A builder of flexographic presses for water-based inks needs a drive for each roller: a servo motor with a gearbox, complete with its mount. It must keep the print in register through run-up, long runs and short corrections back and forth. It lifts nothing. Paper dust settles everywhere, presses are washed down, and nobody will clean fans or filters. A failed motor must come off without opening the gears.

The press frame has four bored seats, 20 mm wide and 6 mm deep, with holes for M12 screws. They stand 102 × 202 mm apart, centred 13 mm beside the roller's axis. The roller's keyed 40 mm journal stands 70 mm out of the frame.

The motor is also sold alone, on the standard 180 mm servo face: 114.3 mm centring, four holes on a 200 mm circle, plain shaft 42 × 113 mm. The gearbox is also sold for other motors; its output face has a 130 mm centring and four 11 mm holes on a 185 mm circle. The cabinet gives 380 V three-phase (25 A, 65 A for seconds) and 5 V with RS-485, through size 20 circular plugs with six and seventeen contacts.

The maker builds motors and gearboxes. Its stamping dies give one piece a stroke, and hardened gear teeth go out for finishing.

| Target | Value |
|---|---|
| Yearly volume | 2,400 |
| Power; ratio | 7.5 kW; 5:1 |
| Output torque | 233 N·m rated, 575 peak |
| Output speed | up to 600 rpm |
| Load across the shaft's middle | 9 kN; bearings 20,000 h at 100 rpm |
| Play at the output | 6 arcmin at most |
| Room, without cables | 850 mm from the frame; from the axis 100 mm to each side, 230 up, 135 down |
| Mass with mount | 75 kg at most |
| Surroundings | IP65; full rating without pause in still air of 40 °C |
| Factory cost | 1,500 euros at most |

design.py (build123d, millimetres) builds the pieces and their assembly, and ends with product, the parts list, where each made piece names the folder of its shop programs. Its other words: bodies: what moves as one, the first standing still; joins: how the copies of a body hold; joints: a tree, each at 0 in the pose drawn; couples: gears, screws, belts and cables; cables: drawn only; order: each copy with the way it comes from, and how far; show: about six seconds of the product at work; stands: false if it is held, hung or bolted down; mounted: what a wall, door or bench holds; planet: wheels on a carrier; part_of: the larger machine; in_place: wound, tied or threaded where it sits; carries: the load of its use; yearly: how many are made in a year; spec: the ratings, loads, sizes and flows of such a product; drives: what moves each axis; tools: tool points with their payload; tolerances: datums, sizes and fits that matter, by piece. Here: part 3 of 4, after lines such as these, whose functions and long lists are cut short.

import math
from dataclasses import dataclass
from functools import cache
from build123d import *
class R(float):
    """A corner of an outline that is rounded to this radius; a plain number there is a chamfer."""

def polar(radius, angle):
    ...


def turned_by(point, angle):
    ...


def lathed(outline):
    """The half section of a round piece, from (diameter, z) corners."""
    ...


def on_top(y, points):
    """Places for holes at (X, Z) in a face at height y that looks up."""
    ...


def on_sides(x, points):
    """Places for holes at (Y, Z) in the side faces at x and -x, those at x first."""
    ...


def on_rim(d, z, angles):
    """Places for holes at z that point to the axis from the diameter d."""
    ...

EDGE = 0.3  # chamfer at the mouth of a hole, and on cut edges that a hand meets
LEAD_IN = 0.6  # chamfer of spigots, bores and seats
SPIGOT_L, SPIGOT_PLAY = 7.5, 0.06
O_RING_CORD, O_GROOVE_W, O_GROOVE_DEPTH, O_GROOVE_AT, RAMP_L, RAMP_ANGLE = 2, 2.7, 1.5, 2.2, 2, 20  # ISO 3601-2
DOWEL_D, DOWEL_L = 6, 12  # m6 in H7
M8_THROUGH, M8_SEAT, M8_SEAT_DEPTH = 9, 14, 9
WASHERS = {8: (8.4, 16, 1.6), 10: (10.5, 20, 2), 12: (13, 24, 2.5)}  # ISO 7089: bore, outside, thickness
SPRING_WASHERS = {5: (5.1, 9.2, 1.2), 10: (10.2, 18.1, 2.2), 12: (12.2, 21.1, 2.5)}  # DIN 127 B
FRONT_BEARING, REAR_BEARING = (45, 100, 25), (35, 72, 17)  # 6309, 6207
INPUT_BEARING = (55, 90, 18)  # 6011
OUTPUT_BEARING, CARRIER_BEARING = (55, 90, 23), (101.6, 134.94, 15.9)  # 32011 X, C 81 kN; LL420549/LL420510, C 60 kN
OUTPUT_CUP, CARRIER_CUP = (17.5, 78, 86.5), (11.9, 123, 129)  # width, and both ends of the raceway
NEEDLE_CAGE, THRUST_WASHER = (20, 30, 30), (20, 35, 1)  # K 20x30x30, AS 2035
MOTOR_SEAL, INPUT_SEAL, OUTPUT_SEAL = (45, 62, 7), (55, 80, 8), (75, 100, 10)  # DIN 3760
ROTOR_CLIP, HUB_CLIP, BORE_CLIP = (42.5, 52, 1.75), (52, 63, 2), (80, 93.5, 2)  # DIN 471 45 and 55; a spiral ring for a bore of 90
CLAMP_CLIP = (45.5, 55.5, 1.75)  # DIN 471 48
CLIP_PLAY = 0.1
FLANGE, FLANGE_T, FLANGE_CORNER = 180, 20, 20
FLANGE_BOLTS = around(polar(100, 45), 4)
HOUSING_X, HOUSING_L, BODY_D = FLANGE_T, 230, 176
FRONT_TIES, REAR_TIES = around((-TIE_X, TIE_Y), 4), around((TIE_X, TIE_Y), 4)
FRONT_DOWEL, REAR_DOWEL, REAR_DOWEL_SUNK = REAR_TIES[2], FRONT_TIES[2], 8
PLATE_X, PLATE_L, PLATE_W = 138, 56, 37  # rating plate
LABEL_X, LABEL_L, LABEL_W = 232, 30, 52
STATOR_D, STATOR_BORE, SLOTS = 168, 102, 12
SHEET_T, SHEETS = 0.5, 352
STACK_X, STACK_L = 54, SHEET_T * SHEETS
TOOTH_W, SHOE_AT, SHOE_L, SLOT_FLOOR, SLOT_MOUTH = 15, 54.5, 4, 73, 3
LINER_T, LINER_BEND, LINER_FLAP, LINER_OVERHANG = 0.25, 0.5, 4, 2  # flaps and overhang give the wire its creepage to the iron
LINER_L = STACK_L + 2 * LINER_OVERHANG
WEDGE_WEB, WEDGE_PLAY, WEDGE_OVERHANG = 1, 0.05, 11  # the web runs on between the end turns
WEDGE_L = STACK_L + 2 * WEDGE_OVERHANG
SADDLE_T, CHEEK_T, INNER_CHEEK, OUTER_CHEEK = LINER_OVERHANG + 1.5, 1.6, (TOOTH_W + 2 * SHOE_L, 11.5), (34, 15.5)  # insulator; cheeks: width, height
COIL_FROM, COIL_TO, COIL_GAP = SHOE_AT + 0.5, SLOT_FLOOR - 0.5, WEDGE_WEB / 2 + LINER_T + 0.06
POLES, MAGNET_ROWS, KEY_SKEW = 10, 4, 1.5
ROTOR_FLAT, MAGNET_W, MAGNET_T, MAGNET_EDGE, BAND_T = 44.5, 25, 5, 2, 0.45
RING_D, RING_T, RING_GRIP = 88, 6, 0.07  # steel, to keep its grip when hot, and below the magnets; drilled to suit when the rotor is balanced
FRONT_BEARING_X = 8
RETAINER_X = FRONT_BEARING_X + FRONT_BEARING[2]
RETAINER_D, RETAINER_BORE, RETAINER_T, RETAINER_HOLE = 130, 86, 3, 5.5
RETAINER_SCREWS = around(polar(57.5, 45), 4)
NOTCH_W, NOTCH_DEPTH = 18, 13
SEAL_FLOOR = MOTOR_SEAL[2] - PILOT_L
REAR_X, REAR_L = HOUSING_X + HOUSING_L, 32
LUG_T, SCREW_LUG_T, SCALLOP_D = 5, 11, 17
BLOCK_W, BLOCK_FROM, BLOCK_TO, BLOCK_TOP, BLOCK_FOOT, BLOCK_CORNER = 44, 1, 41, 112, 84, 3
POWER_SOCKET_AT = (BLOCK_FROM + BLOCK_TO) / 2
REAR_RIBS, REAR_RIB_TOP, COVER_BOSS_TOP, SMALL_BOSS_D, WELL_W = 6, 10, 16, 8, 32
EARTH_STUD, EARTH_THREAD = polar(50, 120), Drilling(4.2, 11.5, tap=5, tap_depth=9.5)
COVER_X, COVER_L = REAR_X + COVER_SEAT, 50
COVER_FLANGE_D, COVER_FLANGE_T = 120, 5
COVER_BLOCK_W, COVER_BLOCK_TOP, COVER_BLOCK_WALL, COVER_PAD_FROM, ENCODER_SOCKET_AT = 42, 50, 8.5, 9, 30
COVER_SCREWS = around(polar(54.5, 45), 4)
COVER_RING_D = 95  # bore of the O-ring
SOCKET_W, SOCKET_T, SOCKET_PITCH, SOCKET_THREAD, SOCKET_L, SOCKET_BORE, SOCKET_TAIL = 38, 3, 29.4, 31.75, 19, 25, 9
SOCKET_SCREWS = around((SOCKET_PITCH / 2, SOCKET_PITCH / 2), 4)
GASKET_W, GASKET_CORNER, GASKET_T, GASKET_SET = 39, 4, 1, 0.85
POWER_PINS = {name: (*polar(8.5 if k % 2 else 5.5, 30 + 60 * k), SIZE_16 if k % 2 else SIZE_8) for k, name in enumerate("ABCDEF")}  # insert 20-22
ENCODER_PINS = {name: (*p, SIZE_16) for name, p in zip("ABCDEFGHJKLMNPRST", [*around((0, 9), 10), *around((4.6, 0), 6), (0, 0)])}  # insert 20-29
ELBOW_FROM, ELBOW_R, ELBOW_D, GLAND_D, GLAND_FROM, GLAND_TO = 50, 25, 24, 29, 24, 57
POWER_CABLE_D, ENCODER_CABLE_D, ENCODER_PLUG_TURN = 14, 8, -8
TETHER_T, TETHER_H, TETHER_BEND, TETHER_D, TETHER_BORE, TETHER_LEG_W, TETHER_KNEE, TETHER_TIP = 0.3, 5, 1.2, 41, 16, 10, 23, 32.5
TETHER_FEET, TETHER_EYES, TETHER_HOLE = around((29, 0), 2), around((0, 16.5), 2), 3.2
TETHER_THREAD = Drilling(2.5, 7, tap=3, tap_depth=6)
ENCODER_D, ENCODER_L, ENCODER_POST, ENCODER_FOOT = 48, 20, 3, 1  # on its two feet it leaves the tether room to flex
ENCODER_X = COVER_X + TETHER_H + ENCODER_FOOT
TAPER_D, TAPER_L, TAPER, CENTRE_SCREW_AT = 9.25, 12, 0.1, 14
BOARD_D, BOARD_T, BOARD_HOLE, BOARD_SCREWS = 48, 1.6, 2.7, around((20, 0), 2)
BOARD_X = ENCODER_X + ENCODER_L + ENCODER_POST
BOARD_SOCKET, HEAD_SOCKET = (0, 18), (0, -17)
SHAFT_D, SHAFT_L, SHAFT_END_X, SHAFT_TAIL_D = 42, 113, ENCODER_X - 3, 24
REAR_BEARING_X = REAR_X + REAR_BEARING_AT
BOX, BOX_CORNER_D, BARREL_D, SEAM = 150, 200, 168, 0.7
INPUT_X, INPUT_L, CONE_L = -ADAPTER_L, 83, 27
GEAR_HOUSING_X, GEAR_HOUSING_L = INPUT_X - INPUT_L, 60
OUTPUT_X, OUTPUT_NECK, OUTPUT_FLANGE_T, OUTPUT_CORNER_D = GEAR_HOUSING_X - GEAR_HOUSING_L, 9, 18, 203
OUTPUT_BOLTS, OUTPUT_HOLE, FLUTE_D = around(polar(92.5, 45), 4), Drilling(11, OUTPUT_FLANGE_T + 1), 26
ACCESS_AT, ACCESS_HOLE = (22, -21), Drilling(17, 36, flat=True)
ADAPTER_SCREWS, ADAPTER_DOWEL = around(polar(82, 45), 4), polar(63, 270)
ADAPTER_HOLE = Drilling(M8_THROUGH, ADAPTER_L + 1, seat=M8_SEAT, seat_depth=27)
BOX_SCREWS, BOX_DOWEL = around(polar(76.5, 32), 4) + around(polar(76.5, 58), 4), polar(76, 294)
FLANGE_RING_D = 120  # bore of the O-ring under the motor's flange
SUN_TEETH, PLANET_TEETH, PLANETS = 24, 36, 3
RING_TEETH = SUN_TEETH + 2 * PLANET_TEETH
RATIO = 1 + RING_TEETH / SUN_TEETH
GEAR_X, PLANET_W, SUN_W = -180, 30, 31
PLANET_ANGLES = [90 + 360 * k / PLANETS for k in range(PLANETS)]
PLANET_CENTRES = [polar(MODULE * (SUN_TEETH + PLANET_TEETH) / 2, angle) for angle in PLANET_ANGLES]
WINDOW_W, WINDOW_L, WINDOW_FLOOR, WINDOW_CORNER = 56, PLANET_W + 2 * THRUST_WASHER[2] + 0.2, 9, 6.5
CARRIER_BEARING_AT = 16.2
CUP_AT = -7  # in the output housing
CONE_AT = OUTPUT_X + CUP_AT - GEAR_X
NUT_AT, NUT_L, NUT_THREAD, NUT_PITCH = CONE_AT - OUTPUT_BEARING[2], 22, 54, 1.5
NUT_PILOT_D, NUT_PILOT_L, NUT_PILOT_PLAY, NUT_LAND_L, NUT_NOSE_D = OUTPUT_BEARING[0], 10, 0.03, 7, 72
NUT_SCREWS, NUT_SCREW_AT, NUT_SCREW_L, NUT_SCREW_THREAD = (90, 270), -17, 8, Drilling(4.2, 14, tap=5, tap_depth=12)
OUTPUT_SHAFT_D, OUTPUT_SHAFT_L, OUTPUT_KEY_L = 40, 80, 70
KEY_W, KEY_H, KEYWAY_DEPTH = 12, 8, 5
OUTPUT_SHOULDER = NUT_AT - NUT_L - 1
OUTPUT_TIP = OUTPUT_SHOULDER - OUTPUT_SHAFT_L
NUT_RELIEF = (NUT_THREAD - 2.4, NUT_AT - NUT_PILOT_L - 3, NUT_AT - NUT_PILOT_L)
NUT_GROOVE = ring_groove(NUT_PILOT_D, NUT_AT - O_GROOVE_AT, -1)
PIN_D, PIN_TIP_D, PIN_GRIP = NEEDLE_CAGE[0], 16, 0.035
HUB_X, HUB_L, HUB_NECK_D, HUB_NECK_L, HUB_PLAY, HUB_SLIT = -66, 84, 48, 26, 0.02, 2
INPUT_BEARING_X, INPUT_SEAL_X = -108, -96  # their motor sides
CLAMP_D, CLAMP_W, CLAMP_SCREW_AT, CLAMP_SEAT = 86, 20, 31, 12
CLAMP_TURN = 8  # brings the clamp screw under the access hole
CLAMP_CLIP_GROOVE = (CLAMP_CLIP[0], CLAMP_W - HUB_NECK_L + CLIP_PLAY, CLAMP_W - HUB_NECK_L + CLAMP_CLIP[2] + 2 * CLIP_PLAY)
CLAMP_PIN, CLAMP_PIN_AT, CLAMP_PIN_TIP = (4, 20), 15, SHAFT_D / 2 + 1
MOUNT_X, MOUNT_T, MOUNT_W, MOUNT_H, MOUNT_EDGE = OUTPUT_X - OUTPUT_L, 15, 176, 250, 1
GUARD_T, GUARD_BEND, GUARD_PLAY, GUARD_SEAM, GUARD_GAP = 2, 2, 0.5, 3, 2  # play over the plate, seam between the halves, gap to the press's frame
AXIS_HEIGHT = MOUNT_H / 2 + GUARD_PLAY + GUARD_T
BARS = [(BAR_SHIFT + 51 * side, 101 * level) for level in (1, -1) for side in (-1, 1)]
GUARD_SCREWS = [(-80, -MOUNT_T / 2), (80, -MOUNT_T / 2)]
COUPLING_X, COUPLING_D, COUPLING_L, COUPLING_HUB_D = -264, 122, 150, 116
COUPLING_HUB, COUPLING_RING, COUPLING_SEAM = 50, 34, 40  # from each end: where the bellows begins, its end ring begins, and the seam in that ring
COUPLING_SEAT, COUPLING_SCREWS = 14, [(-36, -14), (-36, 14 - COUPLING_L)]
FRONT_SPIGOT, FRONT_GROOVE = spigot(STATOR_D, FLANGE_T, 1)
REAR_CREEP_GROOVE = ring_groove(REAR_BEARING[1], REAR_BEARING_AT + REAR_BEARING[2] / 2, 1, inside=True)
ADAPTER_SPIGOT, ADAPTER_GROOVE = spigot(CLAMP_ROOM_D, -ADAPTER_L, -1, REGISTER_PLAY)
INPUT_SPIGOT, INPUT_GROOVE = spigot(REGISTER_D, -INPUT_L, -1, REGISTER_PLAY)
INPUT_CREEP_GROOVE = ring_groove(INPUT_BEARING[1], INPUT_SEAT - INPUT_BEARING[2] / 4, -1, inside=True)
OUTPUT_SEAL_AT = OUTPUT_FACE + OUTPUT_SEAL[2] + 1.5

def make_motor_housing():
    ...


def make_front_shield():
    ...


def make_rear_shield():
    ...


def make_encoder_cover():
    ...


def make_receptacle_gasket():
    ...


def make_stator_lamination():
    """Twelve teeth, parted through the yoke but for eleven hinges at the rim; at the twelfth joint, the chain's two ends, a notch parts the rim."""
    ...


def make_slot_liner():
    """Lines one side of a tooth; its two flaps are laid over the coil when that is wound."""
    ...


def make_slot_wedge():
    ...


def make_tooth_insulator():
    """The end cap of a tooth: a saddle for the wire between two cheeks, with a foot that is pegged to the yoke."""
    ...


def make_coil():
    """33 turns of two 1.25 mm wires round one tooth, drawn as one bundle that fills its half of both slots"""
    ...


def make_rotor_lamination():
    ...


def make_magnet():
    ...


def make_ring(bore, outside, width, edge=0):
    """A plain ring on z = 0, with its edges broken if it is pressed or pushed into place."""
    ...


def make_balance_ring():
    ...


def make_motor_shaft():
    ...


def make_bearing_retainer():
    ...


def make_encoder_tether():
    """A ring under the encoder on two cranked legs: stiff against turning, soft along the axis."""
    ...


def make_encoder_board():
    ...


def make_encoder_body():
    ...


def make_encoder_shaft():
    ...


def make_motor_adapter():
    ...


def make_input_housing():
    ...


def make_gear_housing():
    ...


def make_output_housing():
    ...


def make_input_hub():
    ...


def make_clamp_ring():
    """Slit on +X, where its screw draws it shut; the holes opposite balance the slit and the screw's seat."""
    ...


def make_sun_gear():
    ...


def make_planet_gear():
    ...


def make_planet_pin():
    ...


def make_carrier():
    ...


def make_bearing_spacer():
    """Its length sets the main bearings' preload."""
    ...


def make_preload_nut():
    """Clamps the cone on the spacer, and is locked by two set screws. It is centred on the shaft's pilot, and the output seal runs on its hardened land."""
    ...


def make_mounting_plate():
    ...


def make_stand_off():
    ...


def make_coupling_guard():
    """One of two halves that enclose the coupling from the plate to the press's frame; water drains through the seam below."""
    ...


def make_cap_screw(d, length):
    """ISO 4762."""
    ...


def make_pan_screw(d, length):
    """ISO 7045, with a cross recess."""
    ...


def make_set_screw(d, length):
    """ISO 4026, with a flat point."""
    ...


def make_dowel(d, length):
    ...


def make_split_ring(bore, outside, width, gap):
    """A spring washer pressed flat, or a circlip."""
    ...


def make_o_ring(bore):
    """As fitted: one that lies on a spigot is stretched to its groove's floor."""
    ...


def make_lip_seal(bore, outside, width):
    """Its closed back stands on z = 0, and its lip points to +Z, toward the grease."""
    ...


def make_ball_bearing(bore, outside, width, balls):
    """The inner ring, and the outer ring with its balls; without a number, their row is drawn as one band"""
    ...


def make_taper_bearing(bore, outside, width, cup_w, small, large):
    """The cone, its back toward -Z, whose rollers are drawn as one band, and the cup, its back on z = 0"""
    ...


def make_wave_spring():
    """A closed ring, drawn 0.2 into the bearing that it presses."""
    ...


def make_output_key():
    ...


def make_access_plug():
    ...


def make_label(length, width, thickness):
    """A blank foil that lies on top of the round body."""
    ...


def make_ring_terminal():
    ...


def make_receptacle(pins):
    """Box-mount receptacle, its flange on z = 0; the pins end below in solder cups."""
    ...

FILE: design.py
def make_plug(pins, cable_d, turn):
    """Elbow plug as it stands on its receptacle: coupling nut, ringed shell, bend and ribbed gland nut, turned off -Y by turn."""
    outlet = Rot(Z=turn) * Plane.XZ.shift_origin((0, 0, ELBOW_FROM + ELBOW_R)).location
    bend = Axis((*turned_by((0, -ELBOW_R), turn), ELBOW_FROM), (*polar(1, turn), 0))
    with BuildPart() as plug:
        revolve(lathed([(0, 6), (SOCKET_BORE - 0.2, 6, LEAD_IN), (SOCKET_BORE - 0.2, SOCKET_L), (SOCKET_THREAD, SOCKET_L), (SOCKET_THREAD, 6), (35, 6, LEAD_IN), (35, 14),
                        (36, 14.5), (36, 21, LEAD_IN), (31, 21), (31, 23), (33, 23, LEAD_IN), (33, 27, LEAD_IN), (30, 27), (30, 36), (31, 36.5), (31, 40, LEAD_IN),
                        (27, 40), (27, 42), (29, 42, LEAD_IN), (29, 45, LEAD_IN), (26, 45), (26, ELBOW_FROM, LEAD_IN), (18, ELBOW_FROM), (18, 26), (0, 26)]), Axis.Z)
        with BuildSketch(Plane.XY.offset(14)):  # knurl of the coupling nut
            with PolarLocations(18.4, 30):
                Circle(0.8)
        extrude(amount=7, mode=Mode.SUBTRACT)
        with BuildSketch(Plane.XY.offset(6)):
            for *place, d in pins.values():
                with Locations(tuple(place)):
                    Circle(d / 2 + 0.02)
        extrude(amount=SOCKET_L - 10, mode=Mode.SUBTRACT)
        with BuildSketch(Plane.XY.offset(ELBOW_FROM)):
            Circle(ELBOW_D / 2)
            Circle(9, mode=Mode.SUBTRACT)
        revolve(axis=bend, revolution_arc=90)
        with Locations(outlet):
            add(gland_nut(cable_d))
    return plug.part


def gland_nut(cable_d):
    with BuildPart() as nut:
        revolve(lathed([(ELBOW_D - 3, GLAND_FROM), (GLAND_D, GLAND_FROM, R(4)), (GLAND_D, GLAND_TO, R(1.5)), (20, GLAND_TO), (19, GLAND_TO - 1.5),
                        (cable_d + 0.2, GLAND_TO - 1.5), (cable_d + 0.2, GLAND_TO - 9), (ELBOW_D - 3, GLAND_TO - 12)]), Axis.Z)
        with BuildSketch(Plane.XY.offset(GLAND_TO - 9)) as spanner:
            RegularPolygon(GLAND_D / 2 + 0.2, 6, major_radius=False, rotation=15)
            fillet(spanner.vertices(), 5)
            Circle(GLAND_D / 2 - 3, mode=Mode.SUBTRACT)
        extrude(amount=8)
        with PolarLocations(GLAND_D / 2, 6, 15):  # grip ribs
            with Locations((0, 0, (GLAND_FROM + GLAND_TO) / 2 - 1.5)):
                Box(2.4, 7, GLAND_TO - GLAND_FROM - 14)
        with PolarLocations(8.4, 24):  # tips of the fingers that squeeze the gland's seal
            with Locations((0, 0, GLAND_TO - 1.2)):
                Box(1.2, 1.4, 2)
    return nut.part

def make_coupling():
    """Steel bellows between two slit clamp hubs; z = 0 is the face toward the gearbox."""
    folds, bore = 7, OUTPUT_SHAFT_D + 0.02
    pitch = (COUPLING_L - 2 * COUPLING_HUB) / folds
    bellows = [(d, -COUPLING_HUB - pitch * (k + at), R(1.2)) for k in range(folds)
               for d, at in ((COUPLING_D - 16, 0.25), (COUPLING_D - 2, 0.25), (COUPLING_D - 2, 0.75), (COUPLING_D - 16, 0.75))]
    hub = [(COUPLING_D - 19, -COUPLING_HUB), (bore, -COUPLING_HUB), (bore, 0, 1), (COUPLING_HUB_D, 0, 1), (COUPLING_HUB_D, -COUPLING_RING), (COUPLING_D, -COUPLING_RING, 1),
           (COUPLING_D, 0.4 - COUPLING_SEAM), (COUPLING_D - 0.8, -COUPLING_SEAM), (COUPLING_D, -0.4 - COUPLING_SEAM), (COUPLING_D, -COUPLING_HUB, 1), (COUPLING_D - 16, -COUPLING_HUB)]
    with BuildPart() as coupling:
        revolve(lathed([*hub, *bellows, *[(d, -COUPLING_L - z, *edge) for d, z, *edge in hub[::-1]]]), Axis.Z)
        Box(KEY_W + 0.04, OUTPUT_SHAFT_D / 2 + KEY_H - KEYWAY_DEPTH + 0.3, COUPLING_L, align=(Align.CENTER, Align.MIN, Align.MAX), mode=Mode.SUBTRACT)
        with Locations(*[(0, 0, z) for _, z in COUPLING_SCREWS]):
            Box(COUPLING_D, 2.5, 28.2, align=(Align.MAX, Align.CENTER, Align.CENTER), mode=Mode.SUBTRACT)
        for d, floor in ((20, COUPLING_SEAT), (13, 0), (12, -28)):
            with Locations(*on_top(floor, COUPLING_SCREWS)):
                Cylinder(d / 2, COUPLING_D, align=(Align.CENTER, Align.CENTER, Align.MIN), mode=Mode.SUBTRACT)
    return coupling.part


# ---------------------------------------------------------------- places

ROTOR_TURN = CLAMP_TURN + 90  # the rotor sheets' keyway lies opposite the clamp's slit
CLAMP_X = HUB_X - HUB_NECK_L
STACK_END = STACK_X + STACK_L
TOOTH_ANGLES = [360 * k / SLOTS for k in range(SLOTS)]
MAGNET_PLACES = [(STACK_X + row * STACK_L / MAGNET_ROWS + 0.05, ROTOR_TURN + 90 + (KEY_SKEW if row < MAGNET_ROWS / 2 else -KEY_SKEW) + 360 * k / POLES)
                 for row in range(MAGNET_ROWS) for k in range(POLES)]
POWER_SEAT = (REAR_X + POWER_SOCKET_AT, BLOCK_TOP)
ENCODER_SEAT = (COVER_X + ENCODER_SOCKET_AT, COVER_BLOCK_TOP)
O_RING_AT = O_GROOVE_AT + O_GROOVE_W / 2
REGISTER_AT = (O_GROOVE_AT + O_GROOVE_W + SPIGOT_L) / 2  # a spigot's land beyond its O-ring
TERMINAL_T, TERMINAL_TURN = 0.8, 30
TERMINAL_END = [stud + reach for stud, reach in zip(EARTH_STUD, polar(10, TERMINAL_TURN))]


def spot(x, across=0, up=0):
    """A point of the product, from its place along the axis and off it."""
    return [x, across, AXIS_HEIGHT + up]


def at(x, point=(0, 0), turn=0, flip=False):
    """Lays a piece's Z along the product's axis, with its origin at x and off the axis by point."""
    return Location(Plane(spot(x, *point), x_dir=(0, 1, 0), z_dir=(1, 0, 0))) * Rot(Z=turn) * Rot(X=180 * flip)


def on_block(seat, lift=0, point=(0, 0), turn=0):
    """Stands a piece upright on the seat of a receptacle."""
    return Location(spot(seat[0] + point[0], point[1], seat[1] + lift), (0, 0, turn))


def washer_stack(d):
    return WASHERS[d][2] + SPRING_WASHERS[d][2]


if __name__ == "__main__":
    stator_sheet, rotor_sheet, magnet = make_stator_lamination(), make_rotor_lamination(), make_magnet()
    liner, wedge, insulator, coil, balance_ring = make_slot_liner(), make_slot_wedge(), make_tooth_insulator(), make_coil(), make_balance_ring()
    planet, pin, stand_off, gasket, dowel = make_planet_gear(), make_planet_pin(), make_stand_off(), make_receptacle_gasket(), make_dowel(DOWEL_D, DOWEL_L)
    front_inner, front_outer = make_ball_bearing(*FRONT_BEARING, 8)
    rear_inner, rear_outer = make_ball_bearing(*REAR_BEARING, None)
    input_inner, input_outer = make_ball_bearing(*INPUT_BEARING, 14)
    carrier_cone, carrier_cup = make_taper_bearing(*CARRIER_BEARING, *CARRIER_CUP)
    cone, cup = make_taper_bearing(*OUTPUT_BEARING, *OUTPUT_CUP)
    cage = make_ring(NEEDLE_CAGE[0] + PIN_GRIP, NEEDLE_CAGE[1] + PIN_GRIP, NEEDLE_CAGE[2] - 0.2, EDGE)
    thrust_washer = make_ring(THRUST_WASHER[0] + 0.1, *THRUST_WASHER[1:])
    washer = {d: make_ring(*sizes) for d, sizes in WASHERS.items()}
    spring_washer = {d: make_split_ring(*sizes, 1) for d, sizes in SPRING_WASHERS.items()}
    cap = {size: make_cap_screw(*size) for size in ((4, 12), (4, 40), (8, 25), (8, 30), (8, 35), (8, 50), (8, 90), (10, 35), (12, 35), (12, 45))}
    pan = {size: make_pan_screw(*size) for size in ((2.5, 6), (3, 5), (3, 8), (5, 10), (5, 12))}
    lock_screw = make_set_screw(NUT_SCREW_THREAD.tap, NUT_SCREW_L)
    shield_ring, box_ring = make_o_ring(FRONT_GROOVE[0]), make_o_ring(INPUT_GROOVE[0])
    guard = make_coupling_guard()
    half = SHEETS // 2
    m12_seats = [(FLANGE_T, p) for p in FLANGE_BOLTS] + [(MOUNT_X, p) for p in BARS]
    m10_seat = OUTPUT_X - OUTPUT_NECK
    earth_seat = REAR_X + REAR_RIB_TOP - TERMINAL_T
    dowels = [(HOUSING_X, FRONT_DOWEL), (REAR_X - REAR_DOWEL_SUNK + DOWEL_L / 2, REAR_DOWEL), (INPUT_X, ADAPTER_DOWEL), (GEAR_HOUSING_X, BOX_DOWEL), (OUTPUT_X, BOX_DOWEL)]

    assembly = Compound(children=[
        at(HOUSING_X) * make_motor_housing(),  # Motor housing-1
        at(0) * make_front_shield(),  # Front shield-1
        at(REAR_X) * make_rear_shield(),  # Rear shield-1
        at(COVER_X) * make_encoder_cover(),  # Encoder cover-1
        at(PLATE_X) * make_label(PLATE_L, PLATE_W, 0.3),  # Rating plate-1
        at(LABEL_X, turn=90) * make_label(LABEL_L, LABEL_W, 0.15),  # Energy label-1
        *[at(x) * shield_ring for x in (HOUSING_X + O_RING_AT, REAR_X - O_RING_AT)],  # Shield O-ring
        at(COVER_X - O_GROOVE_DEPTH / 2) * make_o_ring(COVER_RING_D),  # Cover O-ring-1
        *[at(NOTCH_DEPTH, p, flip=True) * cap[8, 25] for p in FRONT_TIES],  # Front tie screw
        *[at(REAR_X + SCREW_LUG_T, p) * washer[8] for p in REAR_TIES],  # Washer M8
        *[at(REAR_X + SCREW_LUG_T + WASHERS[8][2], p) * cap[8, 30] for p in REAR_TIES],  # Rear tie screw
        *[at(COVER_X + COVER_FLANGE_T, p) * cap[4, 12] for p in COVER_SCREWS],  # Cover screw
        *[at(x - DOWEL_L / 2, p) * dowel for x, p in dowels],  # Dowel

        *[at(STACK_X + k * SHEET_T) * stator_sheet for k in range(SHEETS)],  # Stator lamination
        *[at(x, turn=angle, flip=x > STACK_X) * liner for x in (STACK_X - LINER_OVERHANG, STACK_END + LINER_OVERHANG) for angle in TOOTH_ANGLES],  # Slot liner
        *[at(x, turn=angle, flip=x == STACK_X) * insulator for x in (STACK_X, STACK_END) for angle in TOOTH_ANGLES],  # Tooth insulator
        *[at(STACK_X + STACK_L / 2, turn=angle) * coil for angle in TOOTH_ANGLES],  # Coil
        *[at(STACK_X - WEDGE_OVERHANG, turn=angle) * wedge for angle in TOOTH_ANGLES],  # Slot wedge

        at(0, turn=ROTOR_TURN) * make_motor_shaft(),  # Motor shaft-1
        *[at(STACK_X + k * SHEET_T, turn=ROTOR_TURN) * rotor_sheet for k in range(half)],  # Rotor lamination
        *[at(STACK_X + (k + 1) * SHEET_T, turn=ROTOR_TURN + 180, flip=True) * rotor_sheet for k in range(half, SHEETS)],  # Rotor lamination
        *[at(x, turn=angle) * magnet for x, angle in MAGNET_PLACES],  # Magnet
        at(STACK_X) * make_ring(2 * (ROTOR_FLAT + MAGNET_T), 2 * (ROTOR_FLAT + MAGNET_T + BAND_T), STACK_L),  # Rotor band-1
        *[at(x) * balance_ring for x in (STACK_X - RING_T, STACK_END)],  # Balance ring
        at(FRONT_BEARING_X) * front_inner,  # Front bearing inner-1
        at(FRONT_BEARING_X) * front_outer,  # Front bearing outer-1
        at(FRONT_BEARING_X - ROTOR_CLIP[2]) * make_split_ring(*ROTOR_CLIP, 5),  # Rotor circlip-1
        at(RETAINER_X) * make_bearing_retainer(),  # Bearing retainer-1
        *[at(RETAINER_X + RETAINER_T, p) * pan[5, 12] for p in RETAINER_SCREWS],  # Retainer screw
        at(SEAL_FLOOR, flip=True) * make_lip_seal(*MOTOR_SEAL),  # Motor seal-1
        at(REAR_BEARING_X) * rear_inner,  # Rear bearing inner-1
        at(REAR_BEARING_X) * rear_outer,  # Rear bearing outer-1
        at(REAR_BEARING_X + REAR_BEARING[2]) * make_wave_spring(),  # Wave spring-1
        at(REAR_X + sum(REAR_CREEP_GROOVE[1:]) / 2) * make_o_ring(REAR_BEARING[1]),  # Rear bearing O-ring-1

        at(ENCODER_X) * make_encoder_body(),  # Encoder body-1
        at(ENCODER_X) * make_encoder_shaft(),  # Encoder shaft-1
        at(ENCODER_X + CENTRE_SCREW_AT) * cap[4, 40],  # Centre screw-1
        at(COVER_X) * make_encoder_tether(),  # Encoder tether-1
        *[at(ENCODER_X - ENCODER_FOOT - TETHER_T, p, flip=True) * pan[3, 5] for p in TETHER_EYES],  # Tether screw
        *[at(COVER_X + TETHER_T, p) * pan[3, 5] for p in TETHER_FEET],  # Tether screw
        at(BOARD_X) * make_encoder_board(),  # Encoder board-1
        *[at(BOARD_X + BOARD_T, p) * pan[2.5, 6] for p in BOARD_SCREWS],  # Board screw

        *[on_block(seat) * gasket for seat in (POWER_SEAT, ENCODER_SEAT)],  # Receptacle gasket
        on_block(POWER_SEAT, GASKET_SET) * make_receptacle(POWER_PINS),  # Power receptacle-1
        on_block(ENCODER_SEAT, GASKET_SET) * make_receptacle(ENCODER_PINS),  # Encoder receptacle-1
        *[on_block(seat, GASKET_SET + SOCKET_T, p) * pan[3, 8] for seat in (POWER_SEAT, ENCODER_SEAT) for p in SOCKET_SCREWS],  # Receptacle screw
        on_block(POWER_SEAT, GASKET_SET) * make_plug(POWER_PINS, POWER_CABLE_D, 0),  # Power plug-1
        on_block(ENCODER_SEAT, GASKET_SET) * make_plug(ENCODER_PINS, ENCODER_CABLE_D, ENCODER_PLUG_TURN),  # Encoder plug-1
        at(REAR_X + REAR_RIB_TOP, EARTH_STUD, TERMINAL_TURN, flip=True) * make_ring_terminal(),  # Earth terminal-1
        at(earth_seat, EARTH_STUD, flip=True) * spring_washer[5],  # Spring washer M5-1
        at(earth_seat - SPRING_WASHERS[5][2], EARTH_STUD, flip=True) * pan[5, 10],  # Earth screw-1

        at(0) * make_motor_adapter(),  # Motor adapter-1
        at(INPUT_X) * make_input_housing(),  # Input housing-1
        at(GEAR_HOUSING_X) * make_gear_housing(),  # Gear housing-1
        at(OUTPUT_X) * make_output_housing(),  # Output housing-1
        Location(spot(INPUT_X + ACCESS_AT[1], ACCESS_AT[0], BOX / 2)) * make_access_plug(),  # Access plug-1
        *[at(x) * box_ring for x in (GEAR_HOUSING_X - O_RING_AT, OUTPUT_X + O_RING_AT)],  # Gearbox O-ring
        at(INPUT_X - O_RING_AT) * make_o_ring(ADAPTER_GROOVE[0]),  # Adapter O-ring-1
        at(-O_GROOVE_DEPTH / 2) * make_o_ring(FLANGE_RING_D),  # Flange O-ring-1
        *[at(-ADAPTER_HOLE.seat_depth, p) * cap[8, 50] for p in ADAPTER_SCREWS],  # Adapter screw
        *[at(INPUT_X - M8_SEAT_DEPTH, p) * cap[8, 90] for p in BOX_SCREWS],  # Input housing screw
        *[at(MOUNT_X + M8_SEAT_DEPTH, p, flip=True) * cap[8, 35] for p in BOX_SCREWS],  # Output housing screw

        at(HUB_X, turn=CLAMP_TURN) * make_input_hub(),  # Input hub-1
        at(CLAMP_X, turn=CLAMP_TURN) * make_clamp_ring(),  # Clamp ring-1
        at(CLAMP_X, turn=CLAMP_TURN) * on_top(CLAMP_SEAT, [(CLAMP_SCREW_AT, CLAMP_W / 2)])[0] * cap[10, 35],  # Clamp screw-1
        at(CLAMP_X, turn=CLAMP_TURN) * on_rim(2 * CLAMP_PIN_TIP, CLAMP_PIN_AT, [180])[0] * make_dowel(*CLAMP_PIN),  # Clamp pin-1
        at(HUB_X + CLAMP_CLIP_GROOVE[1] + CLIP_PLAY) * make_split_ring(*CLAMP_CLIP, 5),  # Clamp circlip-1
        at(INPUT_BEARING_X - INPUT_BEARING[2]) * input_inner,  # Input bearing inner-1
        at(INPUT_BEARING_X - INPUT_BEARING[2]) * input_outer,  # Input bearing outer-1
        at(INPUT_X + sum(INPUT_CREEP_GROOVE[1:]) / 2) * make_o_ring(INPUT_BEARING[1]),  # Input bearing O-ring-1
        at(INPUT_BEARING_X) * make_split_ring(*HUB_CLIP, 6),  # Hub circlip-1
        at(INPUT_BEARING_X - INPUT_BEARING[2] - BORE_CLIP[2]) * make_split_ring(*BORE_CLIP, 22),  # Bore circlip-1
        at(INPUT_SEAL_X, flip=True) * make_lip_seal(*INPUT_SEAL),  # Input seal-1
        at(GEAR_X) * make_sun_gear(),  # Sun gear-1
        *[at(GEAR_X, p, 180 / PLANET_TEETH) * planet for p in PLANET_CENTRES],  # Planet gear
        *[at(GEAR_X, p) * pin for p in PLANET_CENTRES],  # Planet pin
        *[at(GEAR_X - NEEDLE_CAGE[2] / 2 + 0.1, p) * cage for p in PLANET_CENTRES],  # Needle cage
        *[at(GEAR_X + side * WINDOW_L / 2, p, flip=side > 0) * thrust_washer for p in PLANET_CENTRES for side in (-1, 1)],  # Thrust washer
        at(GEAR_X) * make_carrier(),  # Carrier-1
        at(GEAR_X + CARRIER_BEARING_AT, flip=True) * carrier_cone,  # Carrier bearing cone-1
        at(GEAR_X + CARRIER_BEARING_AT, flip=True) * carrier_cup,  # Carrier bearing cup-1
        at(GEAR_X + CONE_AT) * make_bearing_spacer(),  # Bearing spacer-1
        at(OUTPUT_X + CUP_AT) * cone,  # Output bearing cone-1
        at(OUTPUT_X + CUP_AT) * cup,  # Output bearing cup-1
        at(GEAR_X + NUT_AT) * make_preload_nut(),  # Preload nut-1
        at(GEAR_X + NUT_AT - O_RING_AT) * make_o_ring(NUT_GROOVE[0]),  # Nut O-ring-1
        *[at(GEAR_X + NUT_AT) * seat * lock_screw for seat in on_rim(NUT_THREAD + 2 * NUT_SCREW_L, NUT_SCREW_AT, NUT_SCREWS)],  # Nut screw
        at(OUTPUT_X + OUTPUT_SEAL_AT - OUTPUT_SEAL[2]) * make_lip_seal(*OUTPUT_SEAL),  # Output seal-1
        at(GEAR_X) * make_output_key(),  # Output key-1
        at(COUPLING_X) * make_coupling(),  # Bellows coupling-1
        *[at(COUPLING_X) * seat * cap[12, 35] for seat in on_top(COUPLING_SEAT, COUPLING_SCREWS)],  # Coupling screw

        at(MOUNT_X) * make_mounting_plate(),  # Mounting plate-1
        *[at(MOUNT_X - MOUNT_T, p) * stand_off for p in BARS],  # Stand-off
        *[at(MOUNT_X, turn=angle) * guard for angle in (0, 180)],  # Coupling guard
        *[at(MOUNT_X) * seat * pan[5, 12] for seat in on_sides(MOUNT_W / 2 + GUARD_T, GUARD_SCREWS)],  # Guard screw
        *[at(x, p) * washer[12] for x, p in m12_seats],  # Washer M12
        *[at(x + WASHERS[12][2], p) * spring_washer[12] for x, p in m12_seats],  # Spring washer M12
        *[at(x + washer_stack(12), p) * cap[12, 45] for x, p in m12_seats],  # Screw M12
        *[at(m10_seat, p) * washer[10] for p in OUTPUT_BOLTS],  # Washer M10
        *[at(m10_seat + WASHERS[10][2], p) * spring_washer[10] for p in OUTPUT_BOLTS],  # Spring washer M10
        *[at(m10_seat + washer_stack(10), p) * cap[10, 35] for p in OUTPUT_BOLTS],  # Mounting screw
    ])


# ---------------------------------------------------------------- product

def copies(name, last, first=1):
    return [f"{name}-{k}" for k in range(first, last + 1)]


def made(name, material, finish, **more):
    return {name: {"folder": name.lower().replace(" ", "_").replace("-", "_"), "material": material, "finish": finish, **more}}


def bought(name, what, finish="steel", **more):
    return {name: {"bought": what, "finish": finish, **more}}


def bearing(name, what, grams, rings=("inner", "outer")):
    return {f"{name} {ring}": {"bought": what, "finish": "polished steel", "material": "bearing steel 100Cr6", "grams": share}
            for ring, share in zip(rings, grams)}


def o_ring(name, bore, stretched=False):
    what = f"O-ring {bore} x {O_RING_CORD}, stretched 3 to 4% as fitted" if stretched else f"ORING {bore}x{O_RING_CORD}"
    return bought(name, what, "black rubber", material="rubber FKM")


def thread(d, pitch, start, end, male=False):
    return {"male": male, "d": d, "pitch": pitch, "from": list(start), "to": list(end)}


def register(d, z, size):
    """The band of a spigot or its bore at z, about the diameter as drawn."""
    return {"at": [d / 2, 0, z], "size": size}


def put(names, way, travel):
    return {"put": [names] if isinstance(names, str) else names, "from": way, "travel": travel}


def group(name, first, *steps):
    return {"group": name, "steps": [{"put": [first] if isinstance(first, str) else first}, *steps]}


def lead(d, colour, *points):
    """A cable on the frame through (point, direction) pairs."""
    return {"d": d, "finish": colour, "through": [["frame", list(point), list(way)] for point, way in points]}


def coil_end(angle, radius, side=0):
    """Where a wire leaves the rear end of the coil on the tooth at this angle."""
    build = radius * math.tan(math.pi / SLOTS) - COIL_GAP - TOOTH_W / 2 - LINER_T
    return spot(STACK_END + SADDLE_T + build, *turned_by((radius, side), angle))


def along_ring(x, radius, angle, way=1):
    """A point on a circle about the axis, and the direction round it."""
    return spot(x, *polar(radius, angle)), (0, *polar(way, angle + 90))


def jumper(colour, radius, x, start, end, side):
    """A link that rises from one coil, runs round behind the winding and comes down on another."""
    middle = [along_ring(x, radius, angle) for angle in range(start + 15, end, 30)]
    return lead(2, colour, (coil_end(start, radius, side), (0.8, *polar(0.6, start + 90))), *middle, (coil_end(end, radius, side), (-0.8, *polar(0.6, end + 90))))


def cup_of(seat, pin):
    """The solder cup of a receptacle's pin, and the way down from it."""
    return spot(seat[0] + pin[0], pin[1], seat[1] + GASKET_SET - SOCKET_TAIL - 3), DOWN


def phase_lead(colour, pin, lane, *onward):
    """A lead from the power receptacle; it hangs down in a loop, so that the receptacle lifts out far enough to be soldered."""
    rear, front = POWER_SEAT[0] + 1, POWER_SEAT[0] - 17
    return lead(3, colour, cup_of(POWER_SEAT, POWER_PINS[pin]), (spot(rear, lane, 82), DOWN), (spot(rear, lane, 57), DOWN),
                (spot((rear + front) / 2, lane, 48), FRONT), (spot(front, lane, 57), UP), *onward)


def earth_lead(pin, x, *first):
    """One of three 1.3 mm2 wires that end in one ring terminal; each has a size 16 contact, and a third of the cable's 4 mm2 earth core."""
    return lead(2, "#9ac23a plastic", cup_of(POWER_SEAT, POWER_PINS[pin]), *first, (spot(x, -9, 80), DOWN), (spot(x, 1, 71), (0, 1, 0)), (spot(x, 11, 62), DOWN),
                (spot(x, 1, 54), (0, -1, 0)), (spot(REAR_X + REAR_RIB_TOP - 2, *TERMINAL_END), (0, *polar(-1, TERMINAL_TURN))))


def encoder_wire(colour, pin, way):
    """A wire from the encoder receptacle to its way of J1; it runs once round behind the board, so that the cover comes off before it is unplugged."""
    lane = 6 - way  # way 1 of J1 lies toward +y, way 6 toward -y
    loop = [along_ring(BOARD_X + 7.5 + 1.2 * lane, 27, angle, -1) for angle in range(45, -226, -45)]
    return lead(1, colour, cup_of(ENCODER_SEAT, ENCODER_PINS[pin]), *loop, (spot(BOARD_X + BOARD_T + 2, 1.25 * (lane - 2.5), BOARD_SOCKET[1] + 2.5), DOWN))


def from_gland(seat, reach, turn=0):
    """A point on the axis of a plug's gland, and the way out."""
    out = turned_by((0, -1), turn)
    return spot(seat[0] + reach * out[0], reach * out[1], seat[1] + GASKET_SET + ELBOW_FROM + ELBOW_R), (*out, 0)


REAR, FRONT, UP, DOWN = [1, 0, 0], [-1, 0, 0], [0, 0, 1], [0, 0, -1]
BLACK_PAINT, MATT_BLACK, CHAMPAGNE = "#161616 paint", "#2e2f31 paint", "#cdbdb6 paint"
STAINLESS, BLACKENED = "stainless steel", "blackened steel"
ENCODER = "optical encoder kit, 23 bit multi-turn, 5 V 0.5 W, to 120 C, bearing unit with read head and SPI at 3.3 V levels, taper shaft 9.25"
SOCKET_THREAD_ENDS = ((0, 0, 6), (0, 0, SOCKET_L))
STATOR_SHEETS, ROTOR_SHEETS, MAGNETS = copies("Stator lamination", SHEETS), copies("Rotor lamination", SHEETS), copies("Magnet", POLES * MAGNET_ROWS)
LEAD_X = REAR_X - 2.2  # the plane of the links behind the winding

product = {
    "name": "Geared servo drive, 7.5 kW, 5:1",
    "yearly": 2400,
    "pieces": {
        **made("Motor housing", "aluminium 6063-T6", BLACK_PAINT),
        **made("Front shield", "aluminium A356", BLACK_PAINT),
        **made("Rear shield", "aluminium A380", BLACK_PAINT),
        **made("Encoder cover", "aluminium A380", BLACK_PAINT),
        **made("Stator lamination", "electrical steel M400-50A", "steel"),
        **made("Rotor lamination", "electrical steel M400-50A", "steel"),
        **made("Slot liner", "PET", "#efe9d6 plastic"),  # a class F laminate of this film between aramid paper
        **made("Slot wedge", "PPS-GF40", "#b89a62 plastic"),
        **made("Tooth insulator", "PPS-GF40", "#b89a62 plastic"),
        **made("Motor shaft", "alloy steel 42CrMo4", "steel"),
        **made("Balance ring", "steel C45", "steel"),
        **made("Bearing retainer", "mild steel S235", "zinc steel"),
        **made("Encoder tether", "stainless spring steel 301", STAINLESS),
        **made("Encoder board", "FR4", "green"),
        **made("Receptacle gasket", "rubber FKM", "black rubber"),
        **made("Motor adapter", "aluminium 6061-T6", MATT_BLACK),
        **made("Input housing", "aluminium 6061-T6", MATT_BLACK),
        **made("Gear housing", "alloy steel 42CrMo4", CHAMPAGNE),
        **made("Output housing", "aluminium 6061-T6", CHAMPAGNE),
        **made("Input hub", "alloy steel 42CrMo4", "steel"),
        **made("Clamp ring", "alloy steel 42CrMo4", BLACKENED),
        **made("Sun gear", "case-hardening steel 16MnCr5", "steel"),
        **made("Planet gear", "case-hardening steel 16MnCr5", "steel"),
        **made("Planet pin", "bearing steel 100Cr6", "steel"),
        **made("Carrier", "alloy steel 42CrMo4", "steel", threads=[thread(NUT_THREAD, NUT_PITCH, (0, 0, OUTPUT_SHOULDER), (0, 0, NUT_RELIEF[1]), True)]),
        **made("Bearing spacer", "steel C45", "steel"),
        **made("Preload nut", "steel C45", BLACKENED, threads=[thread(NUT_THREAD, NUT_PITCH, (0, 0, -NUT_L), (0, 0, -NUT_PILOT_L))]),
        **made("Mounting plate", "mild steel S235", "nickel"),
        **made("Stand-off", "steel C45", "chrome"),
        **made("Coupling guard", "aluminium 5754-H22", MATT_BLACK),

        **bought("Coil", "enamelled copper wire 2 x 1.25 mm class F, 33 turns wound on the tooth, 380 V 12.5 A", "copper", material="copper", grams=310),
        **bought("Magnet", "NdFeB N42SH bread-loaf magnet 44 x 25 x 5", "nickel", grams=33),
        **bought("Rotor band", "glass-fibre banding tape, wound and cured", "#d9cf9f plastic", grams=48),
        **bearing("Front bearing", "ball bearing 6309-2Z C3", (270, 560)),
        **bearing("Rear bearing", "ball bearing 6207-2Z C3", (95, 195)),
        **bearing("Input bearing", "ball bearing 6011 C3", (130, 255)),
        **bearing("Carrier bearing", "tapered roller bearing LL420549/LL420510", (400, 175), ("cone", "cup")),
        **bearing("Output bearing", "tapered roller bearing 32011 X", (390, 170), ("cone", "cup")),
        **bought("Needle cage", "needle roller bearing cage K 20x30x30", "polished steel", grams=49),
        **bought("Thrust washer", "thrust washer AS 2035", "polished steel", grams=5),
        **bought("Wave spring", "wave spring washer 61 x 71 x 0.7, four waves, free height 4.7, 260 N at 3", BLACKENED, material="spring steel", flexible=True),
        **bought("Rotor circlip", "circlip DIN 471 45 x 1.75", BLACKENED, material="spring steel", flexible=True),
        **bought("Hub circlip", "circlip DIN 471 55 x 2", BLACKENED, material="spring steel", flexible=True),
        **bought("Clamp circlip", "circlip DIN 471 48 x 1.75", BLACKENED, material="spring steel", flexible=True),
        **bought("Bore circlip", "spiral retaining ring for a bore of 90, 2 thick", BLACKENED, material="spring steel", flexible=True),
        **bought("Motor seal", "lip seal DIN 3760 45 x 62 x 7 FKM", "#4a3226 rubber", material="rubber FKM", grams=16),
        **bought("Input seal", "lip seal DIN 3760 55 x 80 x 8 FKM", "#4a3226 rubber", material="rubber FKM", grams=33),
        **bought("Output seal", "lip seal DIN 3760 75 x 100 x 10 FKM", "#4a3226 rubber", material="rubber FKM", grams=55),
        **o_ring("Shield O-ring", 160, stretched=True),
        **o_ring("Gearbox O-ring", 133, stretched=True),
        **o_ring("Adapter O-ring", 98, stretched=True),
        **o_ring("Nut O-ring", 50, stretched=True),
        **o_ring("Cover O-ring", COVER_RING_D),
        **o_ring("Flange O-ring", FLANGE_RING_D),
        **o_ring("Rear bearing O-ring", REAR_BEARING[1]),

        **o_ring("Input bearing O-ring", INPUT_BEARING[1]),
        **bought("Encoder body", ENCODER, "#55585c plastic", grams=65,
                 threads=[thread(2.5, 0.45, (*p, ENCODER_L + ENCODER_POST), (*p, ENCODER_L + ENCODER_POST - 6)) for p in BOARD_SCREWS]
                 + [thread(3, 0.5, (*p, -ENCODER_FOOT), (*p, TETHER_THREAD.tap_depth - ENCODER_FOOT)) for p in TETHER_EYES]),
        **bought("Encoder shaft", ENCODER, STAINLESS, grams=20),
        **bought("Power receptacle", "sealed receptacle MS3102E20-22P, IP67, 6 pins, 500 V 46 A", "#33351f paint", material="aluminium", grams=38,
                 threads=[thread(SOCKET_THREAD, 1.41, *SOCKET_THREAD_ENDS, True)]),
        **bought("Encoder receptacle", "sealed receptacle MS3102E20-29P, IP67, 17 pins", "#33351f paint", material="aluminium", grams=40,
                 threads=[thread(SOCKET_THREAD, 1.41, *SOCKET_THREAD_ENDS, True)]),
        **bought("Power plug", "sealed elbow plug MS3108E20-22S with cable gland, IP67, 500 V 46 A", "#1b1b1b plastic", grams=120,
                 threads=[thread(SOCKET_THREAD, 1.41, *SOCKET_THREAD_ENDS)]),
        **bought("Encoder plug", "sealed elbow plug MS3108E20-29S with cable gland, IP67", "#1b1b1b plastic", grams=120,
                 threads=[thread(SOCKET_THREAD, 1.41, *SOCKET_THREAD_ENDS)]),
        **bought("Earth terminal", "ring terminal M5 for 4 mm2, tinned copper", "tin", material="copper"),
        **bought("Access plug", "push-in blanking plug 17", "#232323 rubber", material="rubber FKM"),
        **bought("Rating plate", "self-adhesive aluminium foil label 56 x 37", "#d4d5d6 paint", material="aluminium"),
        **bought("Energy label", "self-adhesive polyester label 30 x 52", "#bfdcf0 plastic", material="PET"),
        **bought("Output key", "parallel key DIN 6885 A 12 x 8 x 70", material="steel C45"),
        **bought("Bellows coupling", "steel bellows coupling with clamp hubs, 500 N m rated and 750 peak, bores 40 with keyway", STAINLESS, grams=2800,
                 threads=[thread(12, 1.75, (x, -1.25, z), (x, -28, z)) for x, z in COUPLING_SCREWS]),
        **bought("Coupling screw", "ISO4762 M12x35", BLACKENED),
        **bought("Dowel", "ISO2338 6x12"),
        **bought("Clamp pin", "ISO2338 4x20"),
        **bought("Front tie screw", "ISO4762 M8x25", BLACKENED),
        **bought("Rear tie screw", "ISO4762 M8x30", BLACKENED),
        **bought("Washer M8", "ISO7089 M8", BLACKENED),
        **bought("Cover screw", "ISO4762 M4x12", BLACKENED),
        **bought("Centre screw", "ISO4762 M4x40", BLACKENED),
        **bought("Retainer screw", "ISO7045 M5x12", "zinc steel"),
        **bought("Guard screw", "ISO7045 M5x12", STAINLESS),
        **bought("Nut screw", "ISO4026 M5x8", BLACKENED),  # with a brass tip, which spares the thread
        **bought("Earth screw", "ISO7045 M5x10", "zinc steel"),
        **bought("Spring washer M5", "spring washer DIN 127 B 5", "zinc steel", material="spring steel"),
        **bought("Tether screw", "ISO7045 M3x5", STAINLESS),
        **bought("Board screw", "ISO7045 M2.5x6", STAINLESS),
        **bought("Receptacle screw", "ISO7045 M3x8", STAINLESS),
        **bought("Adapter screw", "ISO4762 M8x50", BLACKENED),
        **bought("Input housing screw", "ISO4762 M8x90", BLACKENED),
        **bought("Output housing screw", "ISO4762 M8x35", BLACKENED),
        **bought("Clamp screw", "ISO4762 M10x35", BLACKENED),  # class 12.9
        **bought("Mounting screw", "ISO4762 M10x35", "nickel"),
        **bought("Washer M10", "ISO7089 M10", "nickel"),
        **bought("Spring washer M10", "spring washer DIN 127 B 10", "nickel", material="spring steel"),
        **bought("Screw M12", "ISO4762 M12x45", "nickel"),  # class 10.9
        **bought("Washer M12", "ISO7089 M12", "nickel"),
        **bought("Spring washer M12", "spring washer DIN 127 B 12", "nickel", material="spring steel"),
    },
    "bodies": {
        "frame": ["Motor housing-1"],
        "rotor": ["Motor shaft-1", *ROTOR_SHEETS, *MAGNETS, "Rotor band-1", *copies("Balance ring", 2), "Front bearing inner-1", "Rear bearing inner-1",
                  "Rotor circlip-1", "Encoder shaft-1", "Centre screw-1", "Input hub-1", "Clamp ring-1", "Clamp screw-1", "Input bearing inner-1",
                  "Clamp pin-1", "Clamp circlip-1", "Hub circlip-1", "Sun gear-1"],
        "carrier": ["Carrier-1", *copies("Planet pin", PLANETS), *copies("Needle cage", PLANETS), *copies("Thrust washer", 2 * PLANETS),
                    "Carrier bearing cone-1", "Bearing spacer-1", "Output bearing cone-1", "Preload nut-1", "Nut O-ring-1",
                    *copies("Nut screw", 2), "Output key-1", "Bellows coupling-1", *copies("Coupling screw", 2)],
        **{f"planet {k}": [f"Planet gear-{k}"] for k in range(1, PLANETS + 1)},
    },
    "joins": [
        # self-bonding varnish makes one stack of the sheets, and the heated housing is shrunk over it, which holds its joints shut
        *[[sheet, "Motor housing-1", "press"] for sheet in STATOR_SHEETS],
        *[[sheet, "Motor shaft-1", "glue"] for sheet in ROTOR_SHEETS],
        *[[name, ROTOR_SHEETS[(2 * (k // POLES) + 1) * SHEETS // (2 * MAGNET_ROWS)], "glue"] for k, name in enumerate(MAGNETS)],
        ["Rotor band-1", "Magnet-1", "tie"],
        # the impregnating resin bonds coils, liners, wedges, insulators and stack all over
        *[[f"Slot liner-{k + 1}", f"Coil-{k % SLOTS + 1}", "glue"] for k in range(2 * SLOTS)],
        *[[f"Slot wedge-{k}", f"Slot liner-{k}", "glue"] for k in range(1, SLOTS + 1)],
        *[[f"Tooth insulator-{k + 1}", STATOR_SHEETS[-(k // SLOTS)], "glue"] for k in range(2 * SLOTS)],
        *[[f"Coil-{k}", f"Tooth insulator-{k}", "glue"] for k in range(1, SLOTS + 1)],
        *[[name, "Motor shaft-1", "press"] for name in (*copies("Balance ring", 2), "Front bearing inner-1", "Rear bearing inner-1")],
        ["Rotor circlip-1", "Motor shaft-1", "snap"],
        ["Front bearing outer-1", "Front shield-1", "press"],
        ["Input bearing outer-1", "Input housing-1", "press"],
        ["Motor seal-1", "Front shield-1", "press"],
        ["Rating plate-1", "Motor housing-1", "glue"],
        ["Energy label-1", "Motor housing-1", "glue"],
        *[[f"Dowel-{k + 1}", name, "press"] for k, name in enumerate(("Motor housing-1", "Motor housing-1", "Input housing-1", "Input housing-1", "Output housing-1"))],
        ["Input hub-1", "Motor shaft-1", "clamp"],
        ["Clamp ring-1", "Input hub-1", "clamp"],
        ["Clamp pin-1", "Clamp ring-1", "press"],
        ["Clamp circlip-1", "Input hub-1", "snap"],
        ["Sun gear-1", "Input hub-1", "press"],
        ["Input bearing inner-1", "Input hub-1", "press"],
        ["Hub circlip-1", "Input hub-1", "snap"],
        ["Bore circlip-1", "Input housing-1", "snap"],
        ["Input seal-1", "Input housing-1", "press"],
        ["Access plug-1", "Input housing-1", "press"],
        *[[name, "Carrier-1", "press"] for name in (*copies("Planet pin", PLANETS), "Carrier bearing cone-1", "Output bearing cone-1", "Output key-1")],
        ["Carrier bearing cup-1", "Gear housing-1", "press"],
        ["Output bearing cup-1", "Output housing-1", "press"],
        ["Output seal-1", "Output housing-1", "press"],
        ["Bellows coupling-1", "Carrier-1", "clamp"],
        # threadlocker locks every screw that has no spring washer, which isn't listed
    ],
    "joints": [
        {"name": "output", "type": "hinge", "on": "frame", "moves": "carrier", "at": spot(OUTPUT_X + CUP_AT), "axis": REAR},
        {"name": "rotor", "type": "hinge", "on": "frame", "moves": "rotor", "at": spot(FRONT_BEARING_X + FRONT_BEARING[2] / 2), "axis": REAR},
        *[{"name": f"planet {k + 1}", "type": "hinge", "on": "carrier", "moves": f"planet {k + 1}", "at": spot(GEAR_X, *p), "axis": REAR}
          for k, p in enumerate(PLANET_CENTRES)],
    ],
    "couples": [
        {"follows": "rotor", "drive": "output", "ratio": RATIO, "between": ["Sun gear-1", "Planet gear-1"], "planet": True},
        *[{"follows": f"planet {k}", "drive": "output", "ratio": -RING_TEETH / PLANET_TEETH, "between": [f"Planet gear-{k}", "Gear housing-1"], "planet": True}
          for k in range(1, PLANETS + 1)],
    ],
    # 48 N m rated and 119 N m peak at the motor, times 5, at 97% efficiency; 3,000 rpm at the motor at most
    "drives": [{"joint": "output", "by": ["Coil-1", "Magnet-1"], "rated": 233, "peak": 575, "speed": 3600, "brake": False}],
    "tools": [{"on": "Carrier-1", "at": spot(GEAR_X + OUTPUT_TIP + OUTPUT_SHAFT_L / 2), "payload_kg": 900}],
    # Rails, all from the servo drive in the press's cabinet, which has the breaker, guards the winding against overload,
    # and at an emergency stop takes the torque off through its safety input:
    #   380 V three-phase, 25 A rated and 65 A for seconds: power cable, power receptacle pins A, C, E, leads U, V, W, coils in star
    #   earth, 4 mm2 like the phases: power cable, pins B, D and F side by side (39 A), three earth leads, earth screw in the rear shield
    #   5 V 0.2 A (pins G, H), the 3.6 V backup cell (E, F) and one RS-485 pair (A, B): encoder cable, encoder receptacle, six wires, J1 of the encoder board;
    #     a TVS array at J1 guards the pair; 0.1 A of the 5 V goes on through J2 and the flat cable to the read head
    #   3.3 V 0.07 A, made on the encoder board: its controller and line driver, and the level of the read head's SPI lines
    # The encoder board sends its temperature with the position, and the drive trips at 120 C. There is no brake and no fan.
    "cables": [
        lead(POWER_CABLE_D, "#3a3a3c rubber", from_gland(POWER_SEAT, GLAND_TO - 10), from_gland(POWER_SEAT, GLAND_TO + 4),
             (spot(282, -101, 179), (0.7, -0.65, -0.28)), (spot(360, -122, 150), (0.92, -0.05, -0.38))),
        lead(ENCODER_CABLE_D, "#3a3a3c rubber", from_gland(ENCODER_SEAT, GLAND_TO - 10, ENCODER_PLUG_TURN), from_gland(ENCODER_SEAT, GLAND_TO + 2, ENCODER_PLUG_TURN),
             (spot(311, -80, 147), (0.7, -0.4, 0.6)), (spot(372, -104, 150), (0.92, -0.1, -0.38))),
        phase_lead("red plastic", "A", 6, along_ring(LEAD_X, 62, 72, -1), along_ring(LEAD_X, 56.5, 50, -1), (coil_end(30, 57), (-0.8, *polar(-0.6, 120)))),
        phase_lead("white plastic", "C", 1.5, (coil_end(90, 69), FRONT)),
        phase_lead("black plastic", "E", -3, along_ring(LEAD_X, 69, 105), (coil_end(120, 69), (-0.6, *polar(0.8, 210)))),
        earth_lead("D", 261), earth_lead("B", 263, (spot(264, 2, 90), (0, -1, 0))), earth_lead("F", 265),
        # from the tooth at 0 degrees on, the coils are U+ U- V- V+ W+ W- U- U+ V+ V- W- W+
        # each phase has two pairs of coils in parallel, on opposite sides; all six pairs end on the star ring
        jumper("red plastic", 60, LEAD_X - 2.4, -150, 30, 0),
        jumper("white plastic", 63, LEAD_X - 1.2, 90, 270, 0),
        jumper("black plastic", 66, LEAD_X, 120, 300, 0),
        *[jumper("#b87333 plastic", 57, LEAD_X - 5, angle, angle + 30, 3) for angle in range(0, 360, 60)],
        *[jumper("#d9cf9f plastic", 71, LEAD_X + 1, start, end, 0) for start, end in ((150, 180), (180, 240), (240, 330), (330, 360), (0, 60))],
        *[encoder_wire(f"{colour} plastic", pin, way) for way, (colour, pin) in enumerate(zip(("red", "black", "brown", "white", "blue", "yellow"), "GHEFAB"), 1)],
        lead(1, "#c9c9c9 plastic", (spot(ENCODER_X + ENCODER_L - 4, 0, -ENCODER_D / 2), DOWN), (spot(BOARD_X - 2, 0, -ENCODER_D / 2 - 5), REAR),
             (spot(BOARD_X + BOARD_T + 1.5, 0, HEAD_SOCKET[1] - 4), UP)),
    ],
    "order": [
        group("stator", STATOR_SHEETS[0],
              *[put(sheet, REAR, 5) for sheet in STATOR_SHEETS[1:]],
              put(copies("Slot liner", 2 * SLOTS), REAR, LINER_L + 5),
              put(copies("Tooth insulator", SLOTS), FRONT, 20),
              put(copies("Tooth insulator", 2 * SLOTS, SLOTS + 1), REAR, 20),
              {"put": copies("Coil", SLOTS), "in_place": "wound"},
              put(copies("Slot wedge", SLOTS), REAR, WEDGE_L + 10)),
        group("rotor", "Motor shaft-1",
              put("Balance ring-1", REAR, 245),
              *[put(sheet, REAR, SHAFT_END_X + 5 - STACK_X - k * SHEET_T) for k, sheet in enumerate(ROTOR_SHEETS)],
              put("Balance ring-2", REAR, 60),
              *[put(name, [0, *polar(1, angle)], 20) for name, (_, angle) in zip(MAGNETS, MAGNET_PLACES)],
              {"put": ["Rotor band-1"], "in_place": "wound"},
              put("Bearing retainer-1", FRONT, 160),
              put(["Front bearing inner-1", "Front bearing outer-1"], FRONT, 155),
              put("Rotor circlip-1", FRONT, 130),
              put(["Rear bearing inner-1", "Rear bearing outer-1"], REAR, 35)),
        group("front end", "Front shield-1",
              put("Shield O-ring-1", REAR, 20),
              put("@rotor", REAR, 160),
              put(copies("Retainer screw", 4), REAR, 20),
              put("Motor seal-1", FRONT, 125)),
        group("rear end", "Rear shield-1",
              put("Shield O-ring-2", FRONT, 12),
              put("Wave spring-1", FRONT, 40),
              put("Rear bearing O-ring-1", FRONT, 30),
              put("Earth terminal-1", FRONT, 15),
              put("Spring washer M5-1", FRONT, 15),
              put("Earth screw-1", FRONT, 20)),
        group("encoder", ["Encoder body-1", "Encoder shaft-1"],
              put("Encoder tether-1", FRONT, 25),
              put(copies("Tether screw", 2), FRONT, 12)),
        group("motor", "Motor housing-1",
              put("@stator", REAR, 220),
              put("Dowel-1", FRONT, 12),
              put("Dowel-2", REAR, 12),
              put("@front end", FRONT, 275),
              put(copies("Front tie screw", 4), FRONT, 45),
              put("@rear end", REAR, 45),
              put(copies("Washer M8", 4), REAR, 30),
              put(copies("Rear tie screw", 4), REAR, 55),
              put("@encoder", REAR, 20),
              put("Centre screw-1", REAR, 50),
              put(copies("Tether screw", 4, 3), REAR, 35),
              put("Encoder board-1", REAR, 10),
              put(copies("Board screw", 2), REAR, 12),
              put("Cover O-ring-1", REAR, 40),
              put("Encoder cover-1", REAR, 50),
              put(copies("Cover screw", 4), REAR, 60),
              put(copies("Receptacle gasket", 2), UP, 10),
              put(["Power receptacle-1", "Encoder receptacle-1"], UP, 20),
              put(copies("Receptacle screw", 8), UP, 30),
              put("Rating plate-1", UP, 15),
              put("Energy label-1", [0, -1, 0], 15)),
        *[group(f"planet set {k}", f"Planet gear-{k}",
                put(f"Needle cage-{k}", REAR, 35),
                put(f"Thrust washer-{2 * k - 1}", FRONT, 5),
                put(f"Thrust washer-{2 * k}", REAR, 5)) for k in range(1, PLANETS + 1)],
        group("carrier", "Carrier-1",
              put("Carrier bearing cone-1", FRONT, 200),
              *[put(f"@planet set {k + 1}", [0, *polar(1, angle)], 60) for k, angle in enumerate(PLANET_ANGLES)],
              put(copies("Planet pin", PLANETS), REAR, 65)),
        group("input shaft", "Input hub-1",
              put("Sun gear-1", FRONT, 35),
              put(["Input bearing inner-1", "Input bearing outer-1"], REAR, 60),
              put("Hub circlip-1", REAR, 45)),
        group("input end", "Input housing-1",
              put("Gearbox O-ring-1", FRONT, 12),
              put("Input bearing O-ring-1", FRONT, 45),
              put("@input shaft", FRONT, 90),
              put("Bore circlip-1", FRONT, 90),
              put("Input seal-1", REAR, 50),
              put("Dowel-3", REAR, 12),
              put("Dowel-4", FRONT, 12)),
        group("output end", "Output housing-1",
              put("Gearbox O-ring-2", REAR, 12),
              put("Dowel-5", REAR, 12),
              put("Output bearing cup-1", FRONT, 40)),
        group("clamp", "Clamp ring-1",
              put("Clamp pin-1", [0, *polar(1, 180 + CLAMP_TURN)], 25),
              put("Clamp screw-1", [0, *polar(1, 90 + CLAMP_TURN)], 55)),
        group("adapter", "Motor adapter-1",
              put("Adapter O-ring-1", FRONT, 12),
              put("Flange O-ring-1", REAR, 12)),
        group("coupling", "Bellows coupling-1", put(copies("Coupling screw", 2), UP, 85)),
        group("gear stage", "Gear housing-1",
              put("Carrier bearing cup-1", REAR, 25),
              put("@carrier", REAR, 200),
              put("@output end", FRONT, 145),
              put(copies("Output housing screw", 8), FRONT, 50),
              put("Bearing spacer-1", FRONT, 135),
              put("Output bearing cone-1", FRONT, 130),
              put("Nut O-ring-1", FRONT, 110),
              put("Preload nut-1", FRONT, 110),
              *[put(f"Nut screw-{k + 1}", [0, *polar(1, angle)], 15) for k, angle in enumerate(NUT_SCREWS)],
              put("Output seal-1", FRONT, 110)),
        {"put": ["Mounting plate-1"]},
        put(copies("Stand-off", 4), FRONT, 10),
        put(copies("Washer M12", 8, 5), REAR, 10),
        put(copies("Spring washer M12", 8, 5), REAR, 10),
        put(copies("Screw M12", 8, 5), REAR, 50),
        put("@gear stage", REAR, 115),
        put(copies("Washer M10", 4), REAR, 80),
        put(copies("Spring washer M10", 4), REAR, 80),
